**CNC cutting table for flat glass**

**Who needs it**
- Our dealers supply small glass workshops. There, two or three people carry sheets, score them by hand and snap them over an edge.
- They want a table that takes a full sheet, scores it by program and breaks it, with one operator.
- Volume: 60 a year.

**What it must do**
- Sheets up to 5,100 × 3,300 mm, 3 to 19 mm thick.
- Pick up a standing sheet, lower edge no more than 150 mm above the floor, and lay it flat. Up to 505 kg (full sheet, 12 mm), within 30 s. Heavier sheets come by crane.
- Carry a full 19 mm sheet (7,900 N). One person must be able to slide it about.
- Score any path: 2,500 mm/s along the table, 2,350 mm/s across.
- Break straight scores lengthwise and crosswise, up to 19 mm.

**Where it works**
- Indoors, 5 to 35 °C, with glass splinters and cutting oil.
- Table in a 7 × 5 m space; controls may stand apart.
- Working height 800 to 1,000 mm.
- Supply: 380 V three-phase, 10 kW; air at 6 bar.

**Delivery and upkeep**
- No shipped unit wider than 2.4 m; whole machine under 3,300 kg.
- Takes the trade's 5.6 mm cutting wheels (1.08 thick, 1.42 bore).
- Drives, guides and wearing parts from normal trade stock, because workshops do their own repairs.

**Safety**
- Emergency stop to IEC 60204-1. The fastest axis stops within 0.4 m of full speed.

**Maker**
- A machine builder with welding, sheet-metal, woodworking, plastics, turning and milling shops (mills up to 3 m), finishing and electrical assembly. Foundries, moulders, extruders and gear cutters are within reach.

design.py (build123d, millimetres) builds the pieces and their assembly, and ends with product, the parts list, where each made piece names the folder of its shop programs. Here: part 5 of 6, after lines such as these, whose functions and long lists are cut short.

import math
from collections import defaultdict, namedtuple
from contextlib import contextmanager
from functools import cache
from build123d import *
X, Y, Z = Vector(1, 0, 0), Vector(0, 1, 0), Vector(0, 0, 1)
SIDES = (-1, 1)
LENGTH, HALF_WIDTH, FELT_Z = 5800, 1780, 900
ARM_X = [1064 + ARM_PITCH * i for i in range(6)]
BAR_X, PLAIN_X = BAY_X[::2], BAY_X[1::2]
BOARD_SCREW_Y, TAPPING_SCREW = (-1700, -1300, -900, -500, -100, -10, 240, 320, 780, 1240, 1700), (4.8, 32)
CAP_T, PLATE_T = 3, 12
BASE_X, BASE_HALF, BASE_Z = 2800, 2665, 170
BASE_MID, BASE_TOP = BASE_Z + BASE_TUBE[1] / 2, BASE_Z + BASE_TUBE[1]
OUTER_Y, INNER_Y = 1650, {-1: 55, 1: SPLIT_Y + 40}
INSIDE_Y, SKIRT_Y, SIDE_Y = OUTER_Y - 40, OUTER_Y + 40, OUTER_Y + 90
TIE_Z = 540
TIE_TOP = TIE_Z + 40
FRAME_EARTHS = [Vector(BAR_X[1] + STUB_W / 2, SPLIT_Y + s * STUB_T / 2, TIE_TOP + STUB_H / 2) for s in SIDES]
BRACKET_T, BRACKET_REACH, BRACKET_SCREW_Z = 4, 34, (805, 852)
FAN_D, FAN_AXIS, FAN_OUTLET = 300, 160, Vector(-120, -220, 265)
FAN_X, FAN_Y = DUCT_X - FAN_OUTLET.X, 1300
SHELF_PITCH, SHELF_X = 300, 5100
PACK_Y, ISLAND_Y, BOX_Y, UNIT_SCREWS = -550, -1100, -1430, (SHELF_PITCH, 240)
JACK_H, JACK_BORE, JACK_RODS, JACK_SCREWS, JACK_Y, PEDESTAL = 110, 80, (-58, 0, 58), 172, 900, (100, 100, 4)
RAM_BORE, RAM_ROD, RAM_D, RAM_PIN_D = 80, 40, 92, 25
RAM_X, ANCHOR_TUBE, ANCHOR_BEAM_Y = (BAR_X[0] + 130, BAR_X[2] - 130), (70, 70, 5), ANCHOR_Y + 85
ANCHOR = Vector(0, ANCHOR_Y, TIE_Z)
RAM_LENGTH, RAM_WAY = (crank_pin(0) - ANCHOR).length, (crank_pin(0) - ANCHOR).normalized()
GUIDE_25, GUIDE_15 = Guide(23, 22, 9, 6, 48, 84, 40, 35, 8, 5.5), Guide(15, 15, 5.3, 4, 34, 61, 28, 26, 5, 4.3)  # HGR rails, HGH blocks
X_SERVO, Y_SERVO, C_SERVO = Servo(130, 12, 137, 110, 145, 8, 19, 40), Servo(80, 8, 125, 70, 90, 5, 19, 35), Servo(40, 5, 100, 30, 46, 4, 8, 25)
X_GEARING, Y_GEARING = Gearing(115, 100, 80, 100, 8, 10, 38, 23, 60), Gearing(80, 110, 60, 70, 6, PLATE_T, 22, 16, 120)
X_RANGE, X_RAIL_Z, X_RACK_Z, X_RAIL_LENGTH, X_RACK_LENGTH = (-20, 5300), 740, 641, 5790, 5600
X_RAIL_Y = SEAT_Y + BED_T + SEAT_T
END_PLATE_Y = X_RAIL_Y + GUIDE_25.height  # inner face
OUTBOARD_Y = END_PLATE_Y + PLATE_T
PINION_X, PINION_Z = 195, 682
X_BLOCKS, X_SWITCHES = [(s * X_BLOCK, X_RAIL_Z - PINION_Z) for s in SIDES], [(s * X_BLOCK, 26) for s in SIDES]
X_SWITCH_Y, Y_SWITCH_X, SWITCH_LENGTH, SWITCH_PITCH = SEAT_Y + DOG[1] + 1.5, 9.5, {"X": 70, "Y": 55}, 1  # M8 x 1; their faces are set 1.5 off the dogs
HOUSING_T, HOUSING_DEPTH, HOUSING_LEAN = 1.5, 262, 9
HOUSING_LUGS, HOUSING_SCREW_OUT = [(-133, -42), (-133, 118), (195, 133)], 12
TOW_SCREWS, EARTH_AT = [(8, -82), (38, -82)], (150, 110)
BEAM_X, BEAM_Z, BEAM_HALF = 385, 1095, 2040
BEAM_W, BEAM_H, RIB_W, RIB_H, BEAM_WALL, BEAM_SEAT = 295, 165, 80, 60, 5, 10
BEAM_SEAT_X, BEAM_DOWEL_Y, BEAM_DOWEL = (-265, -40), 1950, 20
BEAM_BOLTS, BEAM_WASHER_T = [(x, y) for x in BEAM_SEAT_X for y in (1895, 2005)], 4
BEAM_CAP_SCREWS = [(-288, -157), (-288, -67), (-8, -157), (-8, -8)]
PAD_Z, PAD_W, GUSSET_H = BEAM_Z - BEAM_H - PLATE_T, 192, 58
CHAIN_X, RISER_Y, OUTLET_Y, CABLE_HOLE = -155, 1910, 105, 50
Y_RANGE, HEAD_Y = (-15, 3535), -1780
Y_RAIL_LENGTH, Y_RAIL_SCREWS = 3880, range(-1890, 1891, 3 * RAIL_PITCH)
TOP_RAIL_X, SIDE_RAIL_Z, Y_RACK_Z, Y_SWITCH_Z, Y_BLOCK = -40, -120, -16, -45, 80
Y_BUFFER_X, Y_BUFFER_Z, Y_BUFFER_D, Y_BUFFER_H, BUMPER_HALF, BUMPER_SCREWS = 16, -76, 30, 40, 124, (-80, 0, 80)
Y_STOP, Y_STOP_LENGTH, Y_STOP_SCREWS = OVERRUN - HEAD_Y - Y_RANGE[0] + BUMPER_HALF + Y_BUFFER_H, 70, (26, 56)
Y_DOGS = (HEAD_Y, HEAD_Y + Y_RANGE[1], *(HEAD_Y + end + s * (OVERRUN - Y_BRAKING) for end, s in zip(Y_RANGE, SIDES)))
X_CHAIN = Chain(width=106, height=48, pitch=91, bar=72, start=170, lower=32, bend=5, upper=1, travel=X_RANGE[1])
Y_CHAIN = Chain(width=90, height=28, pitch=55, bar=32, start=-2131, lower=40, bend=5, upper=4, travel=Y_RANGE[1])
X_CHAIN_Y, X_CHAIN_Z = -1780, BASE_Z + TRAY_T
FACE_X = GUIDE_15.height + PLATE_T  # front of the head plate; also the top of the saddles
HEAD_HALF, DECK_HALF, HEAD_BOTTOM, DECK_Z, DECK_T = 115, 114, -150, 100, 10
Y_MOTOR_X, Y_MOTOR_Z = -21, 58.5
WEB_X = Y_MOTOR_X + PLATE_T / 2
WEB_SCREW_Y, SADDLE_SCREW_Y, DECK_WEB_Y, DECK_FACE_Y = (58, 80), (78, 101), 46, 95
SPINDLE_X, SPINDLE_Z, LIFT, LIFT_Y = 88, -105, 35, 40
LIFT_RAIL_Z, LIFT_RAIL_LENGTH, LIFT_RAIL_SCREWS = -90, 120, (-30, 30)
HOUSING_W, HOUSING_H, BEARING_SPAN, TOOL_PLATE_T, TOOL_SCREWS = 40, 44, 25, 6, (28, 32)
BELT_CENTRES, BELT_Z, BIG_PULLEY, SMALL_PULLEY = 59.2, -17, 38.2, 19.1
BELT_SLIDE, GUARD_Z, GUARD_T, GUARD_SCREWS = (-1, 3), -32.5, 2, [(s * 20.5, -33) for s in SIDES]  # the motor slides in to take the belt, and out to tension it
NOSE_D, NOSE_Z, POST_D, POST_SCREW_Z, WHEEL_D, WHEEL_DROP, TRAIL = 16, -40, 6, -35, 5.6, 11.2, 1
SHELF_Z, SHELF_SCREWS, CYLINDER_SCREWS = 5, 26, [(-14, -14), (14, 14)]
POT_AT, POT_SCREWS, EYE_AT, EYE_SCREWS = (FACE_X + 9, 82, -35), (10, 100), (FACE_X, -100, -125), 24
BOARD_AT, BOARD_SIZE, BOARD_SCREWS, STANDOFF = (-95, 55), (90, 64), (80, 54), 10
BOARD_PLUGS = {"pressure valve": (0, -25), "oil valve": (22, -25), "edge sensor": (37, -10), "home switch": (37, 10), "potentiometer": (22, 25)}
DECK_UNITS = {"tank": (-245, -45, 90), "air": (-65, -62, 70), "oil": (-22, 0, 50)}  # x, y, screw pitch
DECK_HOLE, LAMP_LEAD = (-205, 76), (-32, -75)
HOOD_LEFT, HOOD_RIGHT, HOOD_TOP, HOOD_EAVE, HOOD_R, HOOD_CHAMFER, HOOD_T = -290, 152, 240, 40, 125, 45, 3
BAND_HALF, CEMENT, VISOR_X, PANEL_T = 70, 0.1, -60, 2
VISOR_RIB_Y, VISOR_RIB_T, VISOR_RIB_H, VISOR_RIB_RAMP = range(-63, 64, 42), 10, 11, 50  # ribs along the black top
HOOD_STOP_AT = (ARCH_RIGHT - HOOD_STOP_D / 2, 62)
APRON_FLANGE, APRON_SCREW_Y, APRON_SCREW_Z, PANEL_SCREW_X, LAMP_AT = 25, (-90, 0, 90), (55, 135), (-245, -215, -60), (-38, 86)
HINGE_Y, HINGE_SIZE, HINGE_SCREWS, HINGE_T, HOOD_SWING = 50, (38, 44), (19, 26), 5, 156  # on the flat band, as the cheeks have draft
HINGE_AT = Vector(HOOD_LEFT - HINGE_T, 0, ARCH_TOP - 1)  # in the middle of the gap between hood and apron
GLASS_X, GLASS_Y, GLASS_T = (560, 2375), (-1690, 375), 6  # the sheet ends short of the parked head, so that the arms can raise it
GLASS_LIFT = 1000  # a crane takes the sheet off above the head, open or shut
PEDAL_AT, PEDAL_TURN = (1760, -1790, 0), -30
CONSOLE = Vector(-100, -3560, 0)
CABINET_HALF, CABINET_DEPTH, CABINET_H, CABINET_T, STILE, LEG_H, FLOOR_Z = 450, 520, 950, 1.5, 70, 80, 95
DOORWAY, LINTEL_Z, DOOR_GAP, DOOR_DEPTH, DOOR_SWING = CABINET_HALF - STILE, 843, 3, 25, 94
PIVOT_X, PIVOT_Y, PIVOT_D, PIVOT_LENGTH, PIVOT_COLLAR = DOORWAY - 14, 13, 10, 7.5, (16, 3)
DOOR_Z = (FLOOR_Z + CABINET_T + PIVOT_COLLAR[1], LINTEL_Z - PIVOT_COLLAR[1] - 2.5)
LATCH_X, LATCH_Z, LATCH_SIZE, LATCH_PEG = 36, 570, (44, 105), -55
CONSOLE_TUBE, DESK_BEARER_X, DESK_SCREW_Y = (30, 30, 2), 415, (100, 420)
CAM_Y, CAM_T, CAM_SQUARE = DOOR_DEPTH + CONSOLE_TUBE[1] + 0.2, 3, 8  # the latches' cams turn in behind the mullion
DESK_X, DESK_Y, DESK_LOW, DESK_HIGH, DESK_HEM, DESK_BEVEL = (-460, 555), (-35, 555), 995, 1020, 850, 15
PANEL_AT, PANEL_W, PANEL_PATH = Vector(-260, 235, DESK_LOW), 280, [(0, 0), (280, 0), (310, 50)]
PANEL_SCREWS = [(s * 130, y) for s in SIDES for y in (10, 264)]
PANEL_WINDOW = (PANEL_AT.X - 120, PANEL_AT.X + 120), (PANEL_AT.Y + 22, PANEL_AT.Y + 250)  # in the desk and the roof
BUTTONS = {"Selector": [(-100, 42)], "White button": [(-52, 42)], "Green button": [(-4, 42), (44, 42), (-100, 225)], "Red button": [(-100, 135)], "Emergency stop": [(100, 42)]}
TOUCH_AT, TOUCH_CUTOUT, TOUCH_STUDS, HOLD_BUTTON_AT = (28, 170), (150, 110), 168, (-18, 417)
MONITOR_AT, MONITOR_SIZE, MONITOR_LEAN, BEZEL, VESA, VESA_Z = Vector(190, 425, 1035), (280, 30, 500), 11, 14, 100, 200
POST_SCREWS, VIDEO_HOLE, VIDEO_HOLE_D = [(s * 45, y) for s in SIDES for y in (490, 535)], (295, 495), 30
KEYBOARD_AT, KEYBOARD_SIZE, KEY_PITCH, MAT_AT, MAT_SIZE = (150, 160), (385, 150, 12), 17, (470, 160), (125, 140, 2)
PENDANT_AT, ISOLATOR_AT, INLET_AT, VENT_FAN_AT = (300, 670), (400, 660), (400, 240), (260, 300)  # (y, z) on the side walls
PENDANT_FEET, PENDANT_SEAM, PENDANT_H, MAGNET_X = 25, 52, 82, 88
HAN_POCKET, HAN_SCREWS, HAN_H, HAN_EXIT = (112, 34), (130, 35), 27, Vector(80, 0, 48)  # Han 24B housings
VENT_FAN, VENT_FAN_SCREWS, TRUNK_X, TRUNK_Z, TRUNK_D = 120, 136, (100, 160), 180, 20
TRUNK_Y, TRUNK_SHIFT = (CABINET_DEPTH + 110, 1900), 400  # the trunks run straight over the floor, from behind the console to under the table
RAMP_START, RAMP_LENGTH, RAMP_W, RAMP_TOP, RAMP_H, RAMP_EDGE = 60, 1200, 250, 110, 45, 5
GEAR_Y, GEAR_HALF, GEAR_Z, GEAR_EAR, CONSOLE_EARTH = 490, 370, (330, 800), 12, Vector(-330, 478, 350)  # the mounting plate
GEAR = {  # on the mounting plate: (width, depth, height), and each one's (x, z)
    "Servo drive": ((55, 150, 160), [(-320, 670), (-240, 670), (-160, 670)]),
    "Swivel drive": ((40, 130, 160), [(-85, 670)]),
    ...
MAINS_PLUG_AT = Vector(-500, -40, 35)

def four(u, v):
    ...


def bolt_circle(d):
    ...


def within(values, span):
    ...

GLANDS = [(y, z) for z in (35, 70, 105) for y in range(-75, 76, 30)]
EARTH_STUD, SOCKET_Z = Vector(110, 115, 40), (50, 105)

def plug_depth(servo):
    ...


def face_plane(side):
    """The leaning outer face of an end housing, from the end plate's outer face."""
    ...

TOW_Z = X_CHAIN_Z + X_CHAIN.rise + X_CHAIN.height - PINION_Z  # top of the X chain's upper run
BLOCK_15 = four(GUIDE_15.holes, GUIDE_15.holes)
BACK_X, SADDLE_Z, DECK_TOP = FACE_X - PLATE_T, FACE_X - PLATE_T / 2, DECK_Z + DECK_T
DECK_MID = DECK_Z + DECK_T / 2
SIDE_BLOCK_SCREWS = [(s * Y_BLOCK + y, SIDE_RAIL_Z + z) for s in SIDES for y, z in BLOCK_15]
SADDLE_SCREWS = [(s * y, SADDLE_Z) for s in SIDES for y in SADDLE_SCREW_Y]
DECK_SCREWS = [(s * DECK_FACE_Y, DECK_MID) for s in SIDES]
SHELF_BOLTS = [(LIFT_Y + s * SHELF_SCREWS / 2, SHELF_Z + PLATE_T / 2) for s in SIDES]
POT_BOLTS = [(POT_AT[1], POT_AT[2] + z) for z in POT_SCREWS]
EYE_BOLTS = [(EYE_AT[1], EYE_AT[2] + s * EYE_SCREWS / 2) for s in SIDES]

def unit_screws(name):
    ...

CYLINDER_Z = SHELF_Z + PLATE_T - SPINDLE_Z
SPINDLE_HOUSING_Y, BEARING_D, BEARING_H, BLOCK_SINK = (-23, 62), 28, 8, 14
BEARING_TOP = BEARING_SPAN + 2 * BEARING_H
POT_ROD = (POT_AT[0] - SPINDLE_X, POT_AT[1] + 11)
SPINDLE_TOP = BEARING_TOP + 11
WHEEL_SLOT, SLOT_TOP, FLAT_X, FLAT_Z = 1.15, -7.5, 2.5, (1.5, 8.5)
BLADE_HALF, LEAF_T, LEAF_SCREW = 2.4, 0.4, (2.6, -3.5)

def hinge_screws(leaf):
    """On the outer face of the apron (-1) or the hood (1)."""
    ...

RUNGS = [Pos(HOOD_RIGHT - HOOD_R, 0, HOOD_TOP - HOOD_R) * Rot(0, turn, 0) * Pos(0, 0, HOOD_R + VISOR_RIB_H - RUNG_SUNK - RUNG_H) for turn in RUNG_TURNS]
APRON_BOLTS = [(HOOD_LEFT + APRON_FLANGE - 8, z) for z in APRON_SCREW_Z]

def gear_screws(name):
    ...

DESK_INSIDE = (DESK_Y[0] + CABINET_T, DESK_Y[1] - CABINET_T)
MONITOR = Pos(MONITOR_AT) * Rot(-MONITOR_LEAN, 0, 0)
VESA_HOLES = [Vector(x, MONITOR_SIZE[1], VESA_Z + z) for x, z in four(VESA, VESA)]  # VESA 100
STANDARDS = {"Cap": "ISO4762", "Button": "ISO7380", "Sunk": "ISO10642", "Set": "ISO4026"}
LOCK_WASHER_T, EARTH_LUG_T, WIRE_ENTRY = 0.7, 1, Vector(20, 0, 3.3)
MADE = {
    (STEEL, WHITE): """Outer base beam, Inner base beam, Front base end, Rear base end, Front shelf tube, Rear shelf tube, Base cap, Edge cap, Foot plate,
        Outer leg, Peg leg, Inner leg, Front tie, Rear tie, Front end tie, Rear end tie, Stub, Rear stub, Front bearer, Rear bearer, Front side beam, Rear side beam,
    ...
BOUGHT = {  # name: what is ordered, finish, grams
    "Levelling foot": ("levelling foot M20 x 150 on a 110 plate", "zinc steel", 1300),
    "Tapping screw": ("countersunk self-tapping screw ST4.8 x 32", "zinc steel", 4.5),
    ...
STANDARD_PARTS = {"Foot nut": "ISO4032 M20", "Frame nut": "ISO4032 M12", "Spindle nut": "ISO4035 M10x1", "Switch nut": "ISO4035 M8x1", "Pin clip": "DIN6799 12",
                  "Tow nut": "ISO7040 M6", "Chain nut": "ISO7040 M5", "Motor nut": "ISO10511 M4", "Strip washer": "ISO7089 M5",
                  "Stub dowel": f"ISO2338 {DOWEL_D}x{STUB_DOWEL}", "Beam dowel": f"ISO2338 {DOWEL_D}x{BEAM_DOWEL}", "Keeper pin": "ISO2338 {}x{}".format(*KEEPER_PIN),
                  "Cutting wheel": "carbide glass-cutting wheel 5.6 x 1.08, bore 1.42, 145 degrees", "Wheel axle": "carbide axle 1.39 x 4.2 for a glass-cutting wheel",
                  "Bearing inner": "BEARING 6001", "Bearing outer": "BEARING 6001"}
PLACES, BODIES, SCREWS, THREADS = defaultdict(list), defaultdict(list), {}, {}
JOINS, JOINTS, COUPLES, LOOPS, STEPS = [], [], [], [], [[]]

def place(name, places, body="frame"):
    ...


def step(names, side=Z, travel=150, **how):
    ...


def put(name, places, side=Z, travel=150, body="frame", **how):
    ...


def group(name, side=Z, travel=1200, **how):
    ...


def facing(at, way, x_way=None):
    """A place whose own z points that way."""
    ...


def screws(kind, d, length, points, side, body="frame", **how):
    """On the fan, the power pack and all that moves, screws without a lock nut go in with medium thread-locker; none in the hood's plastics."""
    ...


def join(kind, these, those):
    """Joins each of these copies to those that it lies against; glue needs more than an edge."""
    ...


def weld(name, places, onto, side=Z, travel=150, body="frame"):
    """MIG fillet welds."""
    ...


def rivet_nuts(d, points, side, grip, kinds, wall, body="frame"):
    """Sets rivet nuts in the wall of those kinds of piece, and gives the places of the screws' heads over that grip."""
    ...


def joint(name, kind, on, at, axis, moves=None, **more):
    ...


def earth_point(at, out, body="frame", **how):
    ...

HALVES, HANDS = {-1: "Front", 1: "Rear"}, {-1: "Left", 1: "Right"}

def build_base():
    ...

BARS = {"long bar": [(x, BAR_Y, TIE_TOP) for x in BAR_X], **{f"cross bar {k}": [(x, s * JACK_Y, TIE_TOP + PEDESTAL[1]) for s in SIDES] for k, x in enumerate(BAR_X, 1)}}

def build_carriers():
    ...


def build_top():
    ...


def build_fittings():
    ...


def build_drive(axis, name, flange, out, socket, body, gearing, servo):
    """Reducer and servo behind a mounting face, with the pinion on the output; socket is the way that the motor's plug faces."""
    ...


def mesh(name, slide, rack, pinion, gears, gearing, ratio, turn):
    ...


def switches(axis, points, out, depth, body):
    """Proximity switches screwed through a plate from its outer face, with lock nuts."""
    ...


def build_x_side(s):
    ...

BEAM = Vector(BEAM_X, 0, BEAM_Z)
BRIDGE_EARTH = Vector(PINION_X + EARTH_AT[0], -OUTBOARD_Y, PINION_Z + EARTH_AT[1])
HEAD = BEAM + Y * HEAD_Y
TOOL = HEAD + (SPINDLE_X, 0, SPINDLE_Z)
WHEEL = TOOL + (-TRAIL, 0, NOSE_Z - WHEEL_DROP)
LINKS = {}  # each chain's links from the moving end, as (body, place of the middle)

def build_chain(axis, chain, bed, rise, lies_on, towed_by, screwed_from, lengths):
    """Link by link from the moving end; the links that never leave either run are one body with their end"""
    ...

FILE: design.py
def build_bridge():
    joint("X", "slide", "frame", (PINION_X, -X_RAIL_Y, X_RAIL_Z), X, "bridge", range=X_RANGE)
    for s in SIDES:
        build_x_side(s)
    earth_point(BRIDGE_EARTH, -Y, "bridge")
    put("Tow bracket", Pos(PINION_X, -END_PLATE_Y, PINION_Z), -Z, 60, "bridge")
    screws("Cap", 6, 25, [(PINION_X + x, -OUTBOARD_Y, PINION_Z + z) for x, z in TOW_SCREWS], -Y, "bridge")
    put("Tow nut", [facing((PINION_X + x, BRACKET_T - END_PLATE_Y, PINION_Z + z), Y) for x, z in TOW_SCREWS], Y, 20, "bridge")
    build_chain("X", X_CHAIN, Pos(0, X_CHAIN_Y, X_CHAIN_Z), X_CHAIN.rise, "frame", "bridge", -Z, (60, 60))
    put("Chain nut", [facing((x, X_CHAIN_Y + y, BASE_Z), -Z) for x in X_CHAIN.fixed for y in X_CHAIN.screws], -Z, 20)
    put("Chain nut", [Pos(X_CHAIN.moving, X_CHAIN_Y + y, PINION_Z + TOW_Z + BRACKET_T) for y in X_CHAIN.screws], Z, 20, "bridge")
    with group("beam", Z, 150):
        put("Beam", Pos(BEAM), body="bridge")
        put("Grommet", [Pos(BEAM + (CHAIN_X, s * RISER_Y, -BEAM_H)) for s in SIDES], -Z, 20, "bridge")
        put("Grommet", Pos(BEAM + (CHAIN_X, OUTLET_Y, -RIB_H - BEAM_WALL)), Z, 20, "bridge")
        rivet_nuts(5, [BEAM + (CHAIN_X + x, y, -RIB_H) for x in Y_CHAIN.screws for y in Y_CHAIN.fixed], Z, 0, ["Beam"], BEAM_WALL, "bridge")
    bolts = [Vector(BEAM_X + x, s * y, PAD_Z - BEAM_WASHER_T) for x, y in BEAM_BOLTS for s in SIDES]
    put("Wide washer", [Pos(p) for p in bolts], -Z, 20, "bridge")
    screws("Cap", 8, 25, bolts, -Z, "bridge")
    dowels = put("Beam dowel", [Pos(BEAM + (x, s * BEAM_DOWEL_Y, -BEAM_H - PLATE_T)) for x in BEAM_SEAT_X for s in SIDES], -Z, 25, "bridge")
    join("press", dowels, ["Beam pad-1", "Beam pad-2"])
    for at, up in ((BEAM + X * TOP_RAIL_X, Z), (BEAM + Z * SIDE_RAIL_Z, X)):
        blocks = place("Y block", [facing(at + Y * (HEAD_Y + s * Y_BLOCK), up, Y) for s in SIDES], "carriage")
        step(place("Y rail", facing(at, up, Y), "bridge") + blocks, up, 60)
        screws("Cap", 4, 20, [at + Y * y + up * (GUIDE_15.rail_h - GUIDE_15.sink) for y in Y_RAIL_SCREWS], up, "bridge", aside=dict.fromkeys(blocks, Y * 60))
    put("Y rack", Pos(BEAM + Z * Y_RACK_Z) * Rot(0, 0, 90), X, 60, "bridge")
    screws("Cap", 4, 20, [BEAM + (12, y, Y_RACK_Z) for y in Y_RAIL_SCREWS], X, "bridge")
    screws("Cap", 8, 10, [BEAM + (0, y, Y_SWITCH_Z) for y in Y_DOGS], X, "bridge")  # their heads are the switch's dogs
    for s, half in HALVES.items():
        stop = Pos(BEAM + (0, s * Y_STOP, Y_BUFFER_Z)) * Rot(90 - 90 * s, 0, 0)
        with group(f"{half} Y stop", X, 40):
            put("Y stop", stop, body="bridge")
            put("Y buffer", stop * facing((Y_BUFFER_X, 0, 0), -Y), Y * -s, 20, "bridge")
        screws("Cap", 8, 40, [(stop * Pos(Y_BUFFER_D, y, 0)).position for y in Y_STOP_SCREWS], X, "bridge")


def build_carriage():
    joint("Y", "slide", "bridge", HEAD, Y, "carriage", range=Y_RANGE)
    flange = HEAD + (Y_MOTOR_X, 0, Y_MOTOR_Z)
    with group("Y drive", Z, 200):
        put("Motor web", Pos(flange), body="carriage")
        put("Saddle", [Pos(HEAD + Z * SADDLE_Z) * Rot(turn, 0, 0) for turn in (0, 180)], -Z, 50, "carriage")
        screws("Cap", 5, 25, [HEAD + (WEB_X, s * y, BACK_X) for y in WEB_SCREW_Y for s in SIDES], -Z, "carriage")
        mesh("Y", "Y", "Y rack-1", *build_drive("Y", "Y", flange, X, Y, "carriage", Y_GEARING, Y_SERVO), Y_GEARING, 8, -1)
    screws("Cap", 4, 16, [HEAD + (TOP_RAIL_X + x, s * Y_BLOCK + y, FACE_X) for s in SIDES for x, y in BLOCK_15], Z, "carriage")
    shelf = TOOL + (0, LIFT_Y, CYLINDER_Z - PLATE_T)
    with group("head plate", X, 150):
        put("Head plate", Pos(HEAD), body="carriage")
        put("Bumper", Pos(HEAD + (BACK_X, 0, Y_BUFFER_Z)), -X, 30, "carriage")
        screws("Sunk", 6, 25, [HEAD + (FACE_X, y, Y_BUFFER_Z) for y in BUMPER_SCREWS], X, "carriage")
        put("Cylinder shelf", Pos(shelf), X, 30, "carriage")
        screws("Cap", 5, 25, [HEAD + (BACK_X, y, z) for y, z in SHELF_BOLTS], -X, "carriage")
        switches("Y", [HEAD + (FACE_X, 0, Y_SWITCH_Z)], X, FACE_X - Y_SWITCH_X, "carriage")
    screws("Sunk", 4, 16, [HEAD + (FACE_X, y, z) for y, z in SIDE_BLOCK_SCREWS], X, "carriage")
    screws("Sunk", 5, 25, [HEAD + (FACE_X, y, z) for y, z in SADDLE_SCREWS], X, "carriage")
    build_lift(shelf)
    put("Edge sensor", Pos(HEAD + EYE_AT), X, 100, "carriage")
    screws("Cap", 3, 25, [HEAD + (FACE_X + 18, y, z) for y, z in EYE_BOLTS], X, "carriage")
    put("Deck", Pos(HEAD + Z * DECK_Z), body="carriage")
    screws("Cap", 5, 20, [HEAD + (WEB_X, s * DECK_WEB_Y, DECK_TOP) for s in SIDES], Z, "carriage")
    screws("Sunk", 5, 25, [HEAD + (FACE_X, y, z) for y, z in DECK_SCREWS], X, "carriage")
    for name, (x, y, _) in zip(("Oil tank", "Pressure valve", "Oil valve"), DECK_UNITS.values()):
        put(name, Pos(HEAD + (x, y, DECK_TOP)), body="carriage")
    screws("Cap", 4, 12, [HEAD + (x, y, DECK_TOP + 3) for name in DECK_UNITS for x, y in unit_screws(name)], Z, "carriage")
    posts = [HEAD + (BOARD_AT[0] + x, BOARD_AT[1] + y, DECK_TOP) for x, y in four(*BOARD_SCREWS)]
    put("Standoff", [Pos(p) for p in posts], Z, 20, "carriage")
    put("Head board", Pos(HEAD + (*BOARD_AT, DECK_TOP + STANDOFF)), body="carriage")
    screws("Cap", 3, 6, [p + Z * (STANDOFF + 1.6) for p in posts], Z, "carriage")


def build_lift(shelf):
    joint("lift", "slide", "carriage", TOOL, Z, range=[-LIFT, 0])
    joint("C", "hinge", "lift", TOOL, Z, "spindle", range=[-180, 180])
    joint("wheel", "hinge", "spindle", WHEEL, Y)
    motor = TOOL - Y * BELT_CENTRES
    joint("C rotor", "hinge", "lift", motor, Z)
    guide = HEAD + (FACE_X, LIFT_Y, 0)
    step(place("Lift rail", facing(guide + Z * LIFT_RAIL_Z, X, Z), "carriage") + place("Lift block", facing(guide + Z * (SPINDLE_Z + HOUSING_H / 2), X, Z), "lift"), X, 100)
    for z in LIFT_RAIL_SCREWS:
        screws("Cap", 4, 20, [guide + (GUIDE_15.rail_h - GUIDE_15.sink, 0, LIFT_RAIL_Z + z)], X, "carriage", aside={"Lift block-1": Z * -z / 2})
    with group("tool slide", X, 120):
        put("Spindle housing", Pos(TOOL), body="lift")
        with group("spindle", -Z, 60):
            put("Spindle", Pos(TOOL), body="spindle")
            for z in (0, BEARING_H + BEARING_SPAN):
                step(place("Bearing inner", Pos(TOOL + Z * z), "spindle") + place("Bearing outer", Pos(TOOL + Z * z), "lift"), Z, 60)
                if not z:
                    step(place("Inner spacer", Pos(TOOL + Z * BEARING_H), "spindle") + place("Outer spacer", Pos(TOOL + Z * BEARING_H), "lift"), Z, 60)
            for z in (BEARING_TOP, BEARING_TOP + 5):  # the second locks the first
                put("Spindle nut", Pos(TOOL + Z * z), Z, 20, "spindle")
        put("Tool plate", Pos(TOOL), -Z, 50, "lift")
        screws("Cap", 4, 16, [TOOL + (x, y, -TOOL_PLATE_T) for x, y in four(*TOOL_SCREWS)], -Z, "lift")
        with group("C motor", Z, 40):
            step(place("C servo", facing(motor, -Z, X), "lift") + place("C rotor", facing(motor, -Z, X), "C rotor"))
            put("Motor pulley", Pos(motor + Z * BELT_Z), -Z, 30, "C rotor")
            screws("Set", 3, 5, [motor + (C_SERVO.shaft / 2 + 5, 0, BELT_Z + 9)], X, "C rotor")
        screws("Cap", 4, 18, [motor + (x, y, C_SERVO.ear) for x, y in bolt_circle(C_SERVO.circle)], Z, "lift")
        put("Motor nut", [facing(motor + (x, y, -TOOL_PLATE_T), -Z) for x, y in bolt_circle(C_SERVO.circle)], -Z, 20, "lift")
        put("Spindle pulley", facing(TOOL + Z * BELT_Z, -Z, X), -Z, 40, "spindle")
        screws("Set", 3, 5, [TOOL + (NOSE_D / 2 + 5, 0, BELT_Z - 9)], X, "spindle")
        put("Belt", Pos(TOOL + Z * BELT_Z), body="lift", in_place="wound")  # endless, slipped over the flanges with the motor slid in
        put("Belt guard", Pos(TOOL), -Z, 50, "lift")
        screws("Sunk", 3, 30, [TOOL + (x, y, GUARD_Z) for x, y in GUARD_SCREWS], -Z, "lift")
        put("Oil swivel", Pos(TOOL + Z * SPINDLE_TOP), Z, 20, "spindle")
        with group("pillar post", -Z, 20):
            nose = TOOL + Z * NOSE_Z
            put("Pillar post", Pos(nose), body="spindle")
            put("Cutting wheel", facing(WHEEL, Y), -Z, 10, "wheel")
            put("Wheel axle", facing(WHEEL + Y * BLADE_HALF, -Y), Y, 12, "spindle")
            put("Axle leaf", Pos(nose), Y, 12, "spindle")
            screws("Cap", 2, 4, [nose + (LEAF_SCREW[0], BLADE_HALF + LEAF_T, LEAF_SCREW[1])], Y, "spindle")
        screws("Set", 3, 5, [TOOL + (FLAT_X + 5, 0, POST_SCREW_Z)], X, "spindle")
    screws("Cap", 4, 30, [TOOL + (HOUSING_W / 2 - BLOCK_SINK, LIFT_Y + y, HOUSING_H / 2 + z) for y, z in BLOCK_15], X, "lift")
    step(place("Lift cylinder", Pos(shelf + Z * PLATE_T), "carriage") + place("Lift piston", Pos(shelf + Z * PLATE_T), "lift"), Z, 120)
    screws("Cap", 5, 25, [shelf + (x, y, 0) for x, y in CYLINDER_SCREWS], -Z, "carriage")
    step(place("Potentiometer", Pos(HEAD + POT_AT), "carriage") + place("Potentiometer rod", Pos(TOOL + POT_ROD), "lift"), Z, 240)
    screws("Cap", 3, 25, [HEAD + (FACE_X + 18, y, z) for y, z in POT_BOLTS], X, "carriage")
    COUPLES.append({"follows": "C rotor", "drive": "C", "between": ["Motor pulley-1", "Spindle pulley-1"], "belt": "Belt-1"})


def build_covers():
    put("Apron", Pos(HEAD), -X, 50, "carriage")
    screws("Button", 4, 12, [HEAD + (HOOD_LEFT, y, DECK_MID) for y in APRON_SCREW_Y], -X, "carriage")
    for s, half in HALVES.items():
        with group(f"{half} panel", Y * s, 50):
            inside = HEAD + Y * s * DECK_HALF
            put(f"{half} panel", Pos(inside + Y * s * PANEL_T / 2), body="carriage")
            fittings = [("Hood stop", "Motor nut", *HOOD_STOP_AT)] + [("Lamp", "Switch nut", *LAMP_AT)] * (s < 0)
            for name, nut_name, x, z in fittings:
                put(name, facing(inside + (x, s * PANEL_T, z), Y * s), Y * s, 20, "carriage")
                put(nut_name, facing(inside + (x, 0, z), Y * -s), Y * -s, 20, "carriage")
        screws("Button", 4, 10, [HEAD + (x, s * (DECK_HALF + PANEL_T), DECK_MID) for x in PANEL_SCREW_X], Y * s, "carriage")
        screws("Button", 3, 6, [HEAD + (x, s * (DECK_HALF + PANEL_T), z) for x, z in APRON_BOLTS], Y * s, "carriage")
        put("Beam cap", Pos(BEAM + Y * s * (BEAM_HALF + CAP_T / 2)), Y * s, 150, "bridge")
        screws("Button", 5, 12, [BEAM + (x, s * (BEAM_HALF + CAP_T), z) for x, z in BEAM_CAP_SCREWS], Y * s, "bridge")
        face = Pos(PINION_X, s * OUTBOARD_Y, PINION_Z)
        with group(f"{half} housing", Y * s, 320):
            walls = put(f"{half} housing top", face, body="bridge")
            walls = walls + weld(f"{half} housing bottom", face, walls, Y * s, 320, "bridge")
            weld("Housing face", face * face_plane(s) * Pos(0, s * (HOUSING_T / 2 + 0.2), 0), walls, Y * s, 50, "bridge")
        for x, z in HOUSING_LUGS:
            way = X if x > 0 else -X
            screws("Button", 5, 12, [face.position + (x, s * HOUSING_SCREW_OUT, z) + way * HOUSING_T], way, "bridge")
    build_chain("Y", Y_CHAIN, Pos(BEAM + (CHAIN_X, 0, -RIB_H)) * Rot(0, 0, 90), DECK_TOP + RIB_H, "bridge", "carriage", Z, (45, 35))


def build_hood():
    """It swings up, and stays there, to fill the oil or change the wheel."""
    hinges = [Pos(HEAD + HINGE_AT + Y * s * HINGE_Y) for s in SIDES]
    strips = {leaf: Pos(HEAD + (HOOD_LEFT + HOOD_T, 0, hinge_screws(leaf)[0].Z)) for leaf in SIDES}
    put("Hinge strip", strips[-1], Z, 50, "carriage")
    step(place("Fixed leaf", hinges, "carriage") + place("Moving leaf", hinges, "hood"), -X, 30)
    screws("Button", 4, 12, [HEAD + at - X * HINGE_T for at in hinge_screws(-1)], -X, "carriage")
    with group("hood", Z, 420):  # bonded with methacrylate adhesive
        cheeks = put("Rear cheek", Pos(HEAD + Y * BAND_HALF), body="hood")
        bands = join("glue", put("Hood band", Pos(HEAD), -Y, 50, "hood") + put("Visor", Pos(HEAD), -Y, 150, "hood"), cheeks)
        join("glue", put("Front cheek", Pos(HEAD - Y * BAND_HALF), -Y, 50, "hood"), bands)
        ribs = join("glue", put("Visor rib", [Pos(HEAD + Y * y) for y in VISOR_RIB_Y], (X + Z).normalized(), 250, "hood"), bands[1:])
        for at in RUNGS:
            join("glue", put("Visor rung", Pos(HEAD) * at, Plane(at).z_dir, 30, "hood"), ribs)
        put("Hinge strip", strips[1], -Z, 50, "hood")
    screws("Button", 4, 12, [HEAD + at - X * HINGE_T for at in hinge_screws(1)], -X, "hood")
    joint("hood", "hinge", "carriage", HEAD + HINGE_AT, -Y, range=[0, HOOD_SWING], holds_by=["Fixed leaf-1", "Moving leaf-1"])


def in_console(*at):
    return Pos(CONSOLE + Vector(*at))


def by_doorway(*moves):
    return [*moves, -Y * (CABINET_DEPTH + 50)]


def by_hatch(at, *moves):
    """The way out through the button panel's window, for what the fitter reaches with a door swung open"""
    free = sum(moves, at)
    hatch = CONSOLE + (*[sum(span) / 2 for span in PANEL_WINDOW], free.Z)
    return [*moves, hatch - free, Z * (DESK_HIGH + 50 - hatch.Z)]


def through_wall(name, points, out, wall, nut_name="Ring nut"):
    """Fittings with a threaded neck, and the nut behind the wall."""
    put(name, [facing(p, out) for p in points], out, 60)
    put(nut_name, [facing(p - out * wall, -out) for p in points], -out, 40)


def build_cabinet():
    """TIG-welded, ground flush and painted."""
    here = Pos(CONSOLE)
    floor = put("Console floor", here)
    mullion = weld("Console mullion", in_console(0, DOOR_DEPTH + CONSOLE_TUBE[1] / 2), floor)
    lintel, sides = weld("Console lintel", here, mullion), []
    for s, hand in HANDS.items():
        side = weld(f"{hand} console side", in_console(s * CABINET_HALF, 0), floor + lintel, X * s)
        weld("Console foot", [in_console(s * (CABINET_HALF - STILE / 2), y) for y in (STILE / 2, CABINET_DEPTH - STILE / 2)], side, -Z)
        sides += side
    with group("console back", Y, 100):
        back = put("Console back", in_console(0, CABINET_DEPTH))
        weld("Earth boss", in_console(CONSOLE_EARTH), weld("Mounting plate", here, back, -Y), -Y)
    join("weld", back, sides)
    weld("Console roof", in_console(0, 0, CABINET_H), sides + back + lintel)


def build_desk():
    roof, panel = CABINET_H + CABINET_T, CONSOLE + PANEL_AT
    put("Desk grommet", in_console(*VIDEO_HOLE, CABINET_H), Z, 20)
    with group("desk", Z, 200):
        top = put("Desk top", Pos(CONSOLE))
        front = weld("Desk face", in_console(0, DESK_Y[0]), top, -Y)
        bearers = weld("Desk bearer", [in_console(s * DESK_BEARER_X, 0, roof + CONSOLE_TUBE[1] / 2) for s in SIDES], front, -Z)
        weld("Desk face", in_console(0, DESK_INSIDE[1]), top + bearers, Y)
        desk_heads = rivet_nuts(6, [CONSOLE + (s * DESK_BEARER_X, y, roof) for s in SIDES for y in DESK_SCREW_Y], -Z, CABINET_T, ["Desk bearer"], CONSOLE_TUBE[2])
        panel_heads = rivet_nuts(5, [panel + at for at in PANEL_SCREWS], Z, PANEL_T, ["Desk top"], CABINET_T)
        post_heads = rivet_nuts(5, [CONSOLE + (MONITOR_AT.X + x, y, DESK_HIGH) for x, y in POST_SCREWS], Z, BRACKET_T, ["Desk top"], CABINET_T)
        put("Desk grommet", in_console(*VIDEO_HOLE, DESK_HIGH - CABINET_T), Z, 20)
        through_wall("Hold button", [CONSOLE + (*HOLD_BUTTON_AT, DESK_HIGH)], Z, CABINET_T)
    for s, heads in zip(SIDES, (desk_heads[:2], desk_heads[2:])):
        screws("Button", 6, 20, heads, -Z, path=by_doorway(-Z * 150, X * -s * 100))
    return panel_heads, post_heads

def build_controls(panel_heads, post_heads):
    panel = CONSOLE + PANEL_AT
    with group("button panel", Z, 80):
        put("Button panel", Pos(panel))
        put("Touch panel", Pos(panel + (*TOUCH_AT, PANEL_T)), Z, 50)
        put("Motor nut", [facing(panel + TOUCH_AT + X * s * TOUCH_STUDS / 2, -Z) for s in SIDES], -Z, 40)
        for name, places in BUTTONS.items():
            through_wall(name, [panel + (*at, PANEL_T) for at in places], Z, PANEL_T)
    screws("Button", 5, 16, panel_heads, Z)
    put("Monitor post", Pos(CONSOLE))
    screws("Cap", 5, 20, post_heads, Z)
    monitor, back = Pos(CONSOLE) * MONITOR, MONITOR.y_axis.direction
    step(place("Monitor", monitor) + place("Monitor screen", monitor), -back, 60)
    screws("Cap", 4, 12, [(monitor * Pos(at)).position + back * BRACKET_T for at in VESA_HOLES], back)


INLET = facing(CONSOLE + (-CABINET_HALF, *INLET_AT), -X, -Z)
TRUNK_PLUGS = [facing((SHELF_X + 160, BOX_Y, BASE_TOP + z), X, -Y) for z in SOCKET_Z]


def build_switchboard():
    for name, (_, places) in GEAR.items():
        put(name, [in_console(x, GEAR_Y, z) for x, z in places], -Y, 600)
    screws("Cap", 4, 8, [CONSOLE + at - Y * 2 for name in GEAR for at in gear_screws(name)], -Y)
    earth_point(CONSOLE + CONSOLE_EARTH, -Y, path=by_doorway())
    for name, at, pitch in (("Mains inlet", INLET, HAN_SCREWS), ("Filter fan", facing(CONSOLE + (CABINET_HALF, *VENT_FAN_AT), X, Z), (VENT_FAN_SCREWS,) * 2)):
        out, holes = at.z_axis.direction, [(at * Pos(u, v)).position for u, v in four(*pitch)]
        put(name, at, out, 80)
        screws("Cap", 4, 12, [p + out * 4 for p in holes], out)
        put("Motor nut", [facing(p - out * CABINET_T, -out) for p in holes], path=by_doorway(-out * 120))
    isolator = CONSOLE + (-CABINET_HALF, *ISOLATOR_AT)
    put("Isolator handle", facing(isolator, -X, Z), -X, 40)
    put("Isolator", facing(isolator + X * CABINET_T, X, Z), path=by_doorway(X * 15, -Z * 140, -Y * 200, X * 100))
    through_wall("Cable gland", [CONSOLE + (x, CABINET_DEPTH, TRUNK_Z) for x in TRUNK_X], Y, CABINET_T, "Gland nut")


def build_door(s):
    name = f"{HANDS[s]} door"
    door, latch, lock = name.lower(), f"{HANDS[s].lower()} latch", CONSOLE + (s * LATCH_X, 0, LATCH_Z)
    pivots = [(CONSOLE + (s * PIVOT_X, PIVOT_Y, z), out) for z, out in zip(DOOR_Z, (-Z, Z))]
    for at, out in pivots:
        put("Pivot bush", facing(at, out), -out, 20, door)
    with group(door, -Y, 100):
        put(name, Pos(CONSOLE), body=door)
        lower, upper = [rivet_nuts(6, [at], out, PIVOT_LENGTH, [name], CABINET_T, door) for at, out in pivots]
        unit_parts = step(place("Latch body", facing(lock, -Y, X), door) + place("Latch handle", facing(lock, -Y, X), latch), -Y, 80)
        put("Ring nut", facing(lock + Y * CABINET_T, Y), Y, 70, door)
    screws("Button", 6, 25, lower, -Z, door)
    screws("Button", 6, 25, upper, Z, door, path=by_hatch(upper[0], Z * 50))
    from_above = by_hatch(lock + Y * CAM_Y, Y * 100, Z * (LINTEL_Z + 50 - LATCH_Z))
    put("Latch cam", facing(lock + Y * CAM_Y, Y, X * -s), body=latch, path=from_above)
    screws("Button", 6, 12, [lock + Y * (CAM_Y + CAM_T)], Y, latch, path=from_above)
    joint(door, "hinge", "frame", pivots[0][0], Z * s, range=[0, DOOR_SWING], after={latch: 90})
    joint(latch, "hinge", door, lock, Y * -s, range=[0, 90], holds_by=unit_parts)


def build_console():
    """It stands by the table, and only its cables reach there."""
    with group("console", -Y, 300):
        build_cabinet()
        heads = build_desk()
        build_switchboard()
        for s in SIDES:
            build_door(s)
        build_controls(*heads)
    pendant = facing(CONSOLE + (-CABINET_HALF, *PENDANT_AT), -X, Z)
    with group("pendant", -X, 60):
        step([place(f"Pendant {part}", pendant)[0] for part in ("back", "front", "aerial")])
        magnets = put("Pot magnet", [pendant * Pos(s * MAGNET_X, 0, 0) for s in SIDES], X, 20)
    join("magnet", magnets, ["Left console side-1"])
    join("rests", put("Keyboard", in_console(*KEYBOARD_AT, DESK_HIGH)), ["Desk top-1"])
    mat = join("rests", put("Mouse mat", in_console(*MAT_AT, DESK_HIGH)), ["Desk top-1"])
    join("rests", put("Mouse", in_console(*MAT_AT, DESK_HIGH + MAT_SIZE[2]) * Rot(0, 0, 10)), mat)
    join("press", put("Hooded plug", INLET * Pos(0, 0, HAN_H), -X, 40), ["Mains inlet-1"])  # its contacts grip
    put("Mains plug", facing(CONSOLE + MAINS_PLUG_AT, -Y), -Y, 100)
    join("press", put("Hooded plug", TRUNK_PLUGS, X, 300), ["Terminal box-1"])
    start, end = [CONSOLE + (sum(TRUNK_X) / 2 + k * TRUNK_SHIFT, y, 0) for k, y in enumerate(TRUNK_Y)]
    along = (end - start).normalized()
    put("Cable ramp", facing(start + along * RAMP_START, Z, along.cross(Z)), path=[Z * 60, X * -900])


def build():
    build_base()
    build_carriers()
    build_top()
    build_fittings()
    build_bridge()
    build_carriage()
    build_covers()
    build_hood()
    build_console()
    put("Glass sheet", Pos(GLASS_X[0], GLASS_Y[0], FELT_Z), Z, 500, "glass")
    joint("glass", "slide", "arm 1", (ARM_X[0], 0, FELT_Z), Z, range=[0, GLASS_LIFT], loose=True)


def piece_list():
    pieces = {}
    for (material, finish), names in MADE.items():
        for name in map(str.strip, names.split(",")):
            pieces[name] = {"folder": name.lower().replace(" ", "_"), "material": material, "finish": finish}
    for name, (order, finish, grams) in BOUGHT.items():
        pieces[name] = {"bought": order, "finish": finish, "grams": grams, "threads": THREADS[name]}
    pieces |= {name: {"bought": order} for name, order in STANDARD_PARTS.items()}
    pieces |= {name: {"bought": f"{STANDARDS[kind]} M{d}x{length}"} for name, (kind, d, length) in SCREWS.items()}
    pieces["Tapping screw"]["threads"] = [{"male": True, "d": TAPPING_SCREW[0], "pitch": -1.6, "from": [0, 0, -3], "to": [0, 0, -TAPPING_SCREW[1]]}]
    pieces["Glass sheet"] |= {"material": "glass", "prop": True}
    for name in ("Belt", "Air hose", "Grommet", "Desk grommet", "Cable ramp"):
        pieces[name]["material"] = "rubber"
    return pieces


# ==== Cables and hoses
# They are tied to the combs of both ends of each chain, and to the frame every 300; the combs and ties are left off


def run(body, d, corners):
    """Points and headings along straight runs, with bends of a little over three diameters."""
    corners = [Vector(c) for c in corners]
    ways = [(b - a).normalized() for a, b in zip(corners, corners[1:])]
    points = [[body, corners[0], ways[0]]]
    for corner, into, out in zip(corners[1:], ways, ways[1:]):
        tangent = 3.1 * d * math.tan(math.radians(into.get_angle(out)) / 2)
        points += [[body, corner - into * tangent, into], [body, corner + out * tangent, out]]
    return points + [[body, corners[-1], ways[-1]]]


def cable(d, finish, *legs):
    return {"d": d, "finish": finish, "through": [point for leg in legs for point in leg]}


def in_chain(axis, lane):
    return [[body, (at * Pos(0, lane, 0)).position, -at.x_axis.direction] for body, at in LINKS[axis][::-1]]


def into_lug(at, out):
    entry = at + out * (LOCK_WASHER_T + WIRE_ENTRY.Z) - Z * WIRE_ENTRY.X
    return [entry - Z * 16, entry]


def gland(k):
    return Vector(SHELF_X - 152, BOX_Y + GLANDS[k][0], BASE_TOP + GLANDS[k][1])


def in_head(d, *corners, body="carriage"):
    return run(body, d, [HEAD + c for c in corners])


SERVO_CABLE, CONTROL, EARTH, AIR, OIL = "orange rubber", "black rubber", "#8fbf2a plastic", "#3a78c8 plastic", "#e8dfb0 plastic"
TRAILING = {  # diameter, sheath, lane in the X chain and in the Y chain, place in the bundle
    "front motor": (12, SERVO_CABLE, -35.5, None, (-13, 0)),
    "rear motor": (12, SERVO_CABLE, -22.5, None, (0, 0)),
    "Y motor": (10, SERVO_CABLE, -10.5, 13, (12, 0)),
    "C motor": (7, SERVO_CABLE, -1, -6, (-8, 12)),
    "head": (8, CONTROL, 7, 3, (1, 12)),
    "air": (6, AIR, 14.5, -14, (9, 11)),
    "front home": (4, CONTROL, 20, None, (-8, -10)),
    "front limit": (4, CONTROL, 25, None, (-3, -10)),
    "rear home": (4, CONTROL, 30, None, (2, -10)),
    "rear limit": (4, CONTROL, 34.5, None, (7, -10)),
    "front earth": (4, EARTH, 39, None, (12, -10)),
}


def trailing_cable(k, name):
    """From the terminal box or the valves, through the X chain, to its place on the bridge or the head."""
    d, finish, lane, upper_lane, (a, b) = TRAILING[name]
    spread, mid, cell = Vector(a, b, a - b), BEAM_X + CHAIN_X, BEAM_Z - 120
    y, low, high = X_CHAIN_Y + lane, X_CHAIN_Z + X_CHAIN.height / 2, PINION_Z + TOW_Z - X_CHAIN.height / 2
    x, loom = 3560 - 14 * k, (20 - INSIDE_Y + a, BASE_MID + b)  # along the front base beam
    source = [valve(4, -50), valve(4, -50) + Z * 70, (SHELF_X - 300, BOX_Y + 150, 435)] if name == "air" else [gland(k), gland(k) - X * 50]
    lower = run("frame", d, [*source, (BAR_X[2] - 120, *loom), (x, *loom), (x, loom[0], 110), (x, y, 110), (x, y, low), (X_CHAIN.fixed[1] + 60, y, low)]) + in_chain("X", lane)
    way = [(X_CHAIN.moving + 60, y, high), (490 + a, y, high), spread + (490, -RISER_Y, 560), spread + (345, -RISER_Y, 640)]
    side = -1 if name.startswith("front") else 1
    if finish == EARTH:
        return cable(d, finish, lower, run("bridge", d, [*way, BRIDGE_EARTH + (-35, -60, -70), *into_lug(BRIDGE_EARTH, -Y)]))
    if name != "front limit":
        way.append(spread + (265, -RISER_Y, 785) if side < 0 else spread + (mid, -RISER_Y, 815))
    if side > 0:
        way.append(spread + (mid, -RISER_Y, cell))
    if upper_lane is None:
        if side > 0:
            way += [spread + (mid, RISER_Y, cell), spread + (mid, RISER_Y, 815)]
        if name.endswith("motor"):
            plug = Vector(PINION_X, side * (OUTBOARD_Y + X_GEARING.plate + X_GEARING.length + plug_depth(X_SERVO)), PINION_Z + X_SERVO.flange / 2 + 12)
            way += [plug + Z * 50, plug]
        else:
            u, v = X_SWITCHES[name.endswith("limit")]
            plug = Vector(PINION_X + u, side * (X_SWITCH_Y + SWITCH_LENGTH["X"]), PINION_Z + v)
            way += [plug + (0, side * 30, 85)] * (name != "front limit") + [plug + Y * side * 30, plug]
        return cable(d, finish, lower, run("bridge", d, way))
    x, z, turn = CHAIN_X - upper_lane, DECK_TOP + Y_CHAIN.height / 2, BEAM_Z - RIB_H + Y_CHAIN.height / 2
    way += [spread + (mid, -100, cell), (BEAM_X + x, OUTLET_Y, cell), (BEAM_X + x, OUTLET_Y, turn), (BEAM_X + x, Y_CHAIN.fixed[1] + 15, turn)]
    mouth, plug = (x, -75, z), Y_MOTOR_X - Y_GEARING.length - plug_depth(Y_SERVO)
    socket = Vector(SPINDLE_X + C_SERVO.flange / 2 + 12, -BELT_CENTRES, SPINDLE_Z + plug_depth(C_SERVO))
    ends = {
        "Y motor": in_head(d, mouth, (x, -30, z), (plug, 86, 140), (plug, 86, Y_MOTOR_Z), (plug, Y_SERVO.flange / 2 + 12, Y_MOTOR_Z)),
        "C motor": in_head(d, mouth, (x, -45, z), (x, -45, 205), (75, -45, 205), (75, -95, 130), (75, -95, 105)) + in_head(d, socket + (22.5, 0, 45), socket + X * 22.5, socket, body="lift"),
        "head": in_head(d, mouth, (x, -30, z), (-170, BOARD_AT[1], PLUG_Z), (BOARD_AT[0] - BOARD_SIZE[0] / 2 + 2, BOARD_AT[1], PLUG_Z)),
        "air": in_head(d, mouth, (x, -10, z), (-65, -10, z), (-65, -37, z)),
    }
    return cable(d, finish, lower, run("bridge", d, way), in_chain("Y", upper_lane), ends[name])


PLUG_Z = DECK_TOP + STANDOFF + 6


def head_cables():
    def from_board(plug, height, *corners):
        x, y = BOARD_AT[0] + BOARD_PLUGS[plug][0], BOARD_AT[1] + BOARD_PLUGS[plug][1]
        return cable(4, CONTROL, in_head(4, (x, y, DECK_TOP + STANDOFF + 2), (x, y, height), (*tuple(corners[0])[:2], height), *corners))

    tank, air, oil = [Vector(x, y, DECK_TOP) for x, y, _ in DECK_UNITS.values()]
    swivel, cylinder = Vector(SPINDLE_X, 0, SPINDLE_Z + SPINDLE_TOP + 22), Vector(SPINDLE_X, LIFT_Y, SHELF_Z + PLATE_T + 85)
    return [
        from_board("pressure valve", 215, air + Z * 75),
        from_board("oil valve", 190, oil + Z * 54),
        from_board("potentiometer", 160, Vector(POT_AT) + (0, 7, 110)),
        from_board("edge sensor", 172, (50, -25, 60), (FACE_X + 9, EYE_AT[1], 0), Vector(EYE_AT) + (9, 0, 20)),
        from_board("home switch", 180, (78, 0, Y_SWITCH_Z), (Y_SWITCH_X + SWITCH_LENGTH["Y"], 0, Y_SWITCH_Z)),
        cable(6, AIR, in_head(6, air + (25, 0, 20), (SPINDLE_X, air.Y, 130), (SPINDLE_X, LIFT_Y, 130), cylinder)),
        cable(4, OIL, in_head(4, tank + (15, 37, 7), tank + (15, 57, 7), oil + (-60, 12, 7), oil + (-30, 0, 7), oil + (-11, 0, 7))),  # level, so that the oil runs by its weight
        cable(4, OIL, in_head(4, oil + (0, -17, 13), oil + (0, -52, 13), (110, -52, 123), (110, -25, 85), (110, -25, 65)), in_head(4, swivel + Z * 15, swivel, body="lift")),  # beside the pinion
        cable(3, CONTROL, in_head(3, oil + (0, -11, 42), oil + (0, -40, 42), (*LAMP_LEAD, oil.Z + 42), (*LAMP_LEAD, LAMP_AT[1]), (LAMP_AT[0], -95, LAMP_AT[1]), (LAMP_AT[0], 12 - DECK_HALF, LAMP_AT[1]))),
    ]


def valve(k, y):
    return Vector(SHELF_X - 104 + 27 * k, ISLAND_Y + y, BASE_TOP + 75)


def base_cables():
    pack, island, level = Vector(SHELF_X, PACK_Y, BASE_TOP), Vector(SHELF_X, ISLAND_Y, BASE_TOP), BASE_TOP + 14
    fan, pedal = Vector(FAN_X, FAN_Y - 135, BASE_TOP + FAN_AXIS), Pos(PEDAL_AT) * Rot(0, 0, PEDAL_TURN)
    rams = [facing(ANCHOR + X * x, RAM_WAY, X) for x in RAM_X]

    def from_box(k, d, *corners):
        x = gland(k).X - 45 - 16 * (len(GLANDS) - 1 - k)
        return cable(d, CONTROL, run("frame", d, [gland(k), (x, gland(k).Y, gland(k).Z), *[(x, *c) if len(tuple(c)) == 2 else c for c in corners]]))

    lines = [
        from_box(17, 8, (ISLAND_Y - 160, BASE_TOP + 22), island + (-60, -160, 22), island + (-60, -45, 22)),
        from_box(16, 11, (gland(16).Y, BASE_TOP + 220), (PACK_Y + 165, BASE_TOP + 220), pack + (-45, 165, 220)),
        from_box(15, 7, (gland(15).Y, BASE_TOP + 220), (PACK_Y - 200, BASE_TOP + 220), (PACK_Y, BASE_TOP + 165), pack + (-65, 0, 165)),
        from_box(14, 11, (gland(14).Y, BASE_TOP + 220), (-1000, BASE_TOP + 220), (-850, level + 12), (190, level + 12), (fan.X, 190, level), (fan.X, fan.Y - 90, level), fan - Y * 90, fan),
        from_box(12, 6, (BOX_Y - 125, gland(12).Z), (BOX_Y - 125, 3), (3400, BOX_Y - 125, 3), (2500, -1700, 3), (pedal * Pos(140, 0, 3)).position, (pedal * Pos(85, 0, 20)).position),
        from_box(13, 5, (gland(13).Y, 450), (BAR_X[2] + 60, ISLAND_Y - 100, 450), (BAR_X[2] + 60, -640, 420), (rams[1] * Pos(0, -100, 300)).position, (rams[1] * Pos(0, -RAM_D / 2, 300)).position),
    ]
    for k, at in enumerate(FRAME_EARTHS):
        start, x, y, lane = Vector(SHELF_X, BOX_Y, BASE_TOP) + EARTH_STUD, at.X + 45 + 5 * k, INNER_Y[-1] - 49 + 5 * k, SHELF_X + 180 + 5 * k
        on_base, end = [(lane, BOX_Y + 180, BASE_TOP + 3), (lane, y, BASE_TOP + 3), (x, y, BASE_TOP + 3), (x, y, TIE_Z)], into_lug(at, X)
        lines.append(cable(4, EARTH, run("frame", 4, [start, start + Y * 25, *on_base, (x, at.Y, end[0].Z), *end])))
    for far, ram in zip((True, False), rams):
        for k in SIDES:
            port, inlet = pack + (-65, -k * 25, 50 if far else 100), (ram * Pos(25, -58, 95 + k * 18)).position
            under_anchors = [port - X * 600, *[(x, ANCHOR_BEAM_Y - k * 10, TIE_Z - 49) for x in (RAM_X[1] - 450, RAM_X[0] + 450)]]
            lines.append(cable(14, CONTROL, run("frame", 14, [port, *(under_anchors if far else [port - X * 100]), inlet + X * 180, inlet])))
    reeds = [[(ram * Pos(0, y, 200)).position for y in (-RAM_D / 2, -110)] for ram in rams]  # the two rams' end switches lie in series
    lines.append(cable(5, CONTROL, run("frame", 5, [*reeds[0], *[(x, ANCHOR_BEAM_Y - 28, TIE_Z - 58) for x in (RAM_X[0] + 600, RAM_X[1] - 600)], *reeds[1][::-1]])))
    cylinders = [(k, Vector(at)) for k, jacks in enumerate(BARS.values()) for at in jacks]
    for count, (k, at) in enumerate(cylinders):
        outlet, s, lane = valve(k, 12 * count - 48), 1 if at.X > BAR_X[1] else -1, 9 * count - 76
        x, riser, port = SHELF_X - 267 + 9 * count, at.X + s * (76 + 9 * (count % 2 + (k > 0) * 2)), at + (s * (JACK_BORE / 2 + 6), 0, 20)
        corners = [outlet, outlet + Z * 125, (x, outlet.Y, outlet.Z + 125), (x, outlet.Y, level), (x, lane, level), (riser, lane, level)]
        corners += [(riser, lane, TIE_TOP), (riser, at.Y, TIE_TOP)] if k else [(riser, at.Y, TIE_Z)]
        lines.append(cable(8, AIR, run("frame", 8, [*corners, (riser, at.Y, port.Z), port])))
    return lines


def console_cables():
    def lead(d, *corners, finish=CONTROL):
        return cable(d, finish, run("frame", d, [CONSOLE + c for c in corners]))

    def terminal(name, up, x=0, out=40, k=0):
        """On top of a unit (1) or under it (-1), so far out from the mounting plate."""
        (_, _, height), places = GEAR[name]
        return Vector(places[k][0] + x, GEAR_Y - out, places[k][1] + up * height / 2)

    def link(d, a, b, z):
        return lead(d, a, (a.X, a.Y, z), (b.X, b.Y, z), b)

    floor, wall = TRUNK_D / 2, CABINET_T - CABINET_HALF
    hood, isolator = (INLET * Pos(HAN_EXIT + Z * HAN_H)).position - CONSOLE, Vector(wall + 55, *ISOLATOR_AT)
    breaker, earth = terminal("Switchgear", 1, -140, 70), [p - CONSOLE for p in into_lug(CONSOLE + CONSOLE_EARTH, -Y)]
    lines = [
        lead(18, hood, (hood.X, hood.Y, floor), (MAINS_PLUG_AT.X, 120, floor), MAINS_PLUG_AT + Y * 50, MAINS_PLUG_AT),
        lead(12, (wall + 13.5, *INLET_AT), (isolator.X, *INLET_AT), isolator - Z * 30),
        lead(12, isolator - Y * 27, isolator - Y * 90, (isolator.X, isolator.Y - 90, breaker.Z - 45), (breaker.X, isolator.Y - 90, breaker.Z - 45), breaker - (0, 15, 45)),
        lead(4, (wall + 13.5, INLET_AT[0], INLET_AT[1] + 40), (wall + 35, INLET_AT[0], INLET_AT[1] + 40), (wall + 35, earth[0].Y, 280), (earth[0].X, earth[0].Y, 280), earth[1], finish=EARTH),
        link(6, terminal("Switchgear", 1, 140, 25), terminal("Power supply", -1, -12, 25), 490),
        lead(5, terminal("Power supply", -1, 10), terminal("Terminal rail", 1, 130)),
        lead(12, terminal("Controller", -1, 80, 60), terminal("Terminal rail", 1, 30, 60)),
        link(11, terminal("Switchgear", -1, 100, 60), terminal("Terminal rail", -1, -135, 60), 330),
    ]
    for n, (name, k) in enumerate([("Servo drive", 0), ("Servo drive", 1), ("Servo drive", 2), ("Swivel drive", 0)]):  # supply, motor, and the bus with STO
        supply = terminal(name, -1, -10, 25, k)
        lines += [lead(8, supply, (supply.X, supply.Y, breaker.Z)), link(10, terminal(name, -1, 10, 70, k), terminal("Terminal rail", 1, -130 + 25 * n, 70), 500 + 15 * n),
                  link(5, terminal(name, 1, 0, 70, k), terminal("Controller", 1, -30 - 15 * n, 70), 820 - 10 * n)]
    controls = [PANEL_AT + (*at, PANEL_T - 36) for places in BUTTONS.values() for at in places] + [PANEL_AT + (*TOUCH_AT, PANEL_T - 30)]
    stop, relay = controls.pop(-2), terminal("Switchgear", 1, 60, 85) - Z * 45
    lines += [link(4, at, terminal("Controller", 1, 10 * n, 80), 905 - 6 * n) for n, at in enumerate(controls)]
    lines.append(lead(5, stop, (stop.X, stop.Y, relay.Z), relay - Y * 60, relay))
    hold, port = Vector(*HOLD_BUTTON_AT, DESK_HIGH - 36), terminal("Controller", 1, 75, 80)
    lines.append(lead(4, hold, hold - Z * 24, (PANEL_WINDOW[0][1] - 8, hold.Y + 18, hold.Z - 24), (PANEL_WINDOW[0][1] - 8, hold.Y + 18, 920), (port.X, port.Y, 920), port))
    video, port = (MONITOR * Pos(VIDEO_HOLE[0] - MONITOR_AT.X, MONITOR_SIZE[1], 60)).position, terminal("Controller", 1, 90, 50)
    lines.append(lead(7, video, (*VIDEO_HOLE, video.Z), (*VIDEO_HOLE, 880), port + Z * 70, port))
    fan, port = Vector(CABINET_HALF - 30, VENT_FAN_AT[0] + VENT_FAN / 2, VENT_FAN_AT[1]), terminal("Terminal rail", -1, 130)
    lines.append(lead(4, fan, (fan.X, port.Y, fan.Z), (port.X, port.Y, fan.Z), port))
    for k, (x, plug) in enumerate(zip(TRUNK_X[::-1], TRUNK_PLUGS)):  # power and signals, over the floor and along under the table
        start, end = terminal("Terminal rail", -1, x - GEAR["Terminal rail"][1][0][0], 65), (plug * Pos(HAN_EXIT)).position - CONSOLE
        lane, drop = end.Y + 95 + 30 * k, end + (40 * k, -75, 0)
        on_floor = [(x, TRUNK_Y[0]), (x + TRUNK_SHIFT, TRUNK_Y[1]), (x + TRUNK_SHIFT, lane), (drop.X, lane), (drop.X, drop.Y)]
        lines.append(lead(TRUNK_D, start, (x, start.Y, TRUNK_Z), (*on_floor[0], TRUNK_Z), *[(*at, floor) for at in on_floor], end - Y * 75, end))
    return lines


def cables():
    return [trailing_cable(k, name) for k, name in enumerate(TRAILING)] + head_cables() + base_cables() + console_cables()


# ==== The working cycle


def travel(start, end, seconds):
    """A straight move of X and Y; the chains roll on by a link at each step."""
    axes = list(zip("XY", (X_CHAIN, Y_CHAIN), start, end))
    shares = sorted({0, 1} | {(v - a) / (b - a) for _, chain, a, b in axes for v in within(range(0, LENGTH, 2 * chain.pitch), sorted((a, b)))})
    moves = []
    for before, share in zip(shares, shares[1:]):
        pose = {}
        for axis, chain, a, b in axes:
            pose[axis] = a + share * (b - a)
            pose |= {f"{axis} chain {k}": chain.bent(k, pose[axis]) - chain.bent(k, 0) for k in range(3, len(LINKS[axis])) if f"{axis} chain {k}" in BODIES}
        moves.append({"move": pose, "seconds": seconds * (share - before), "steady": True})
    return moves
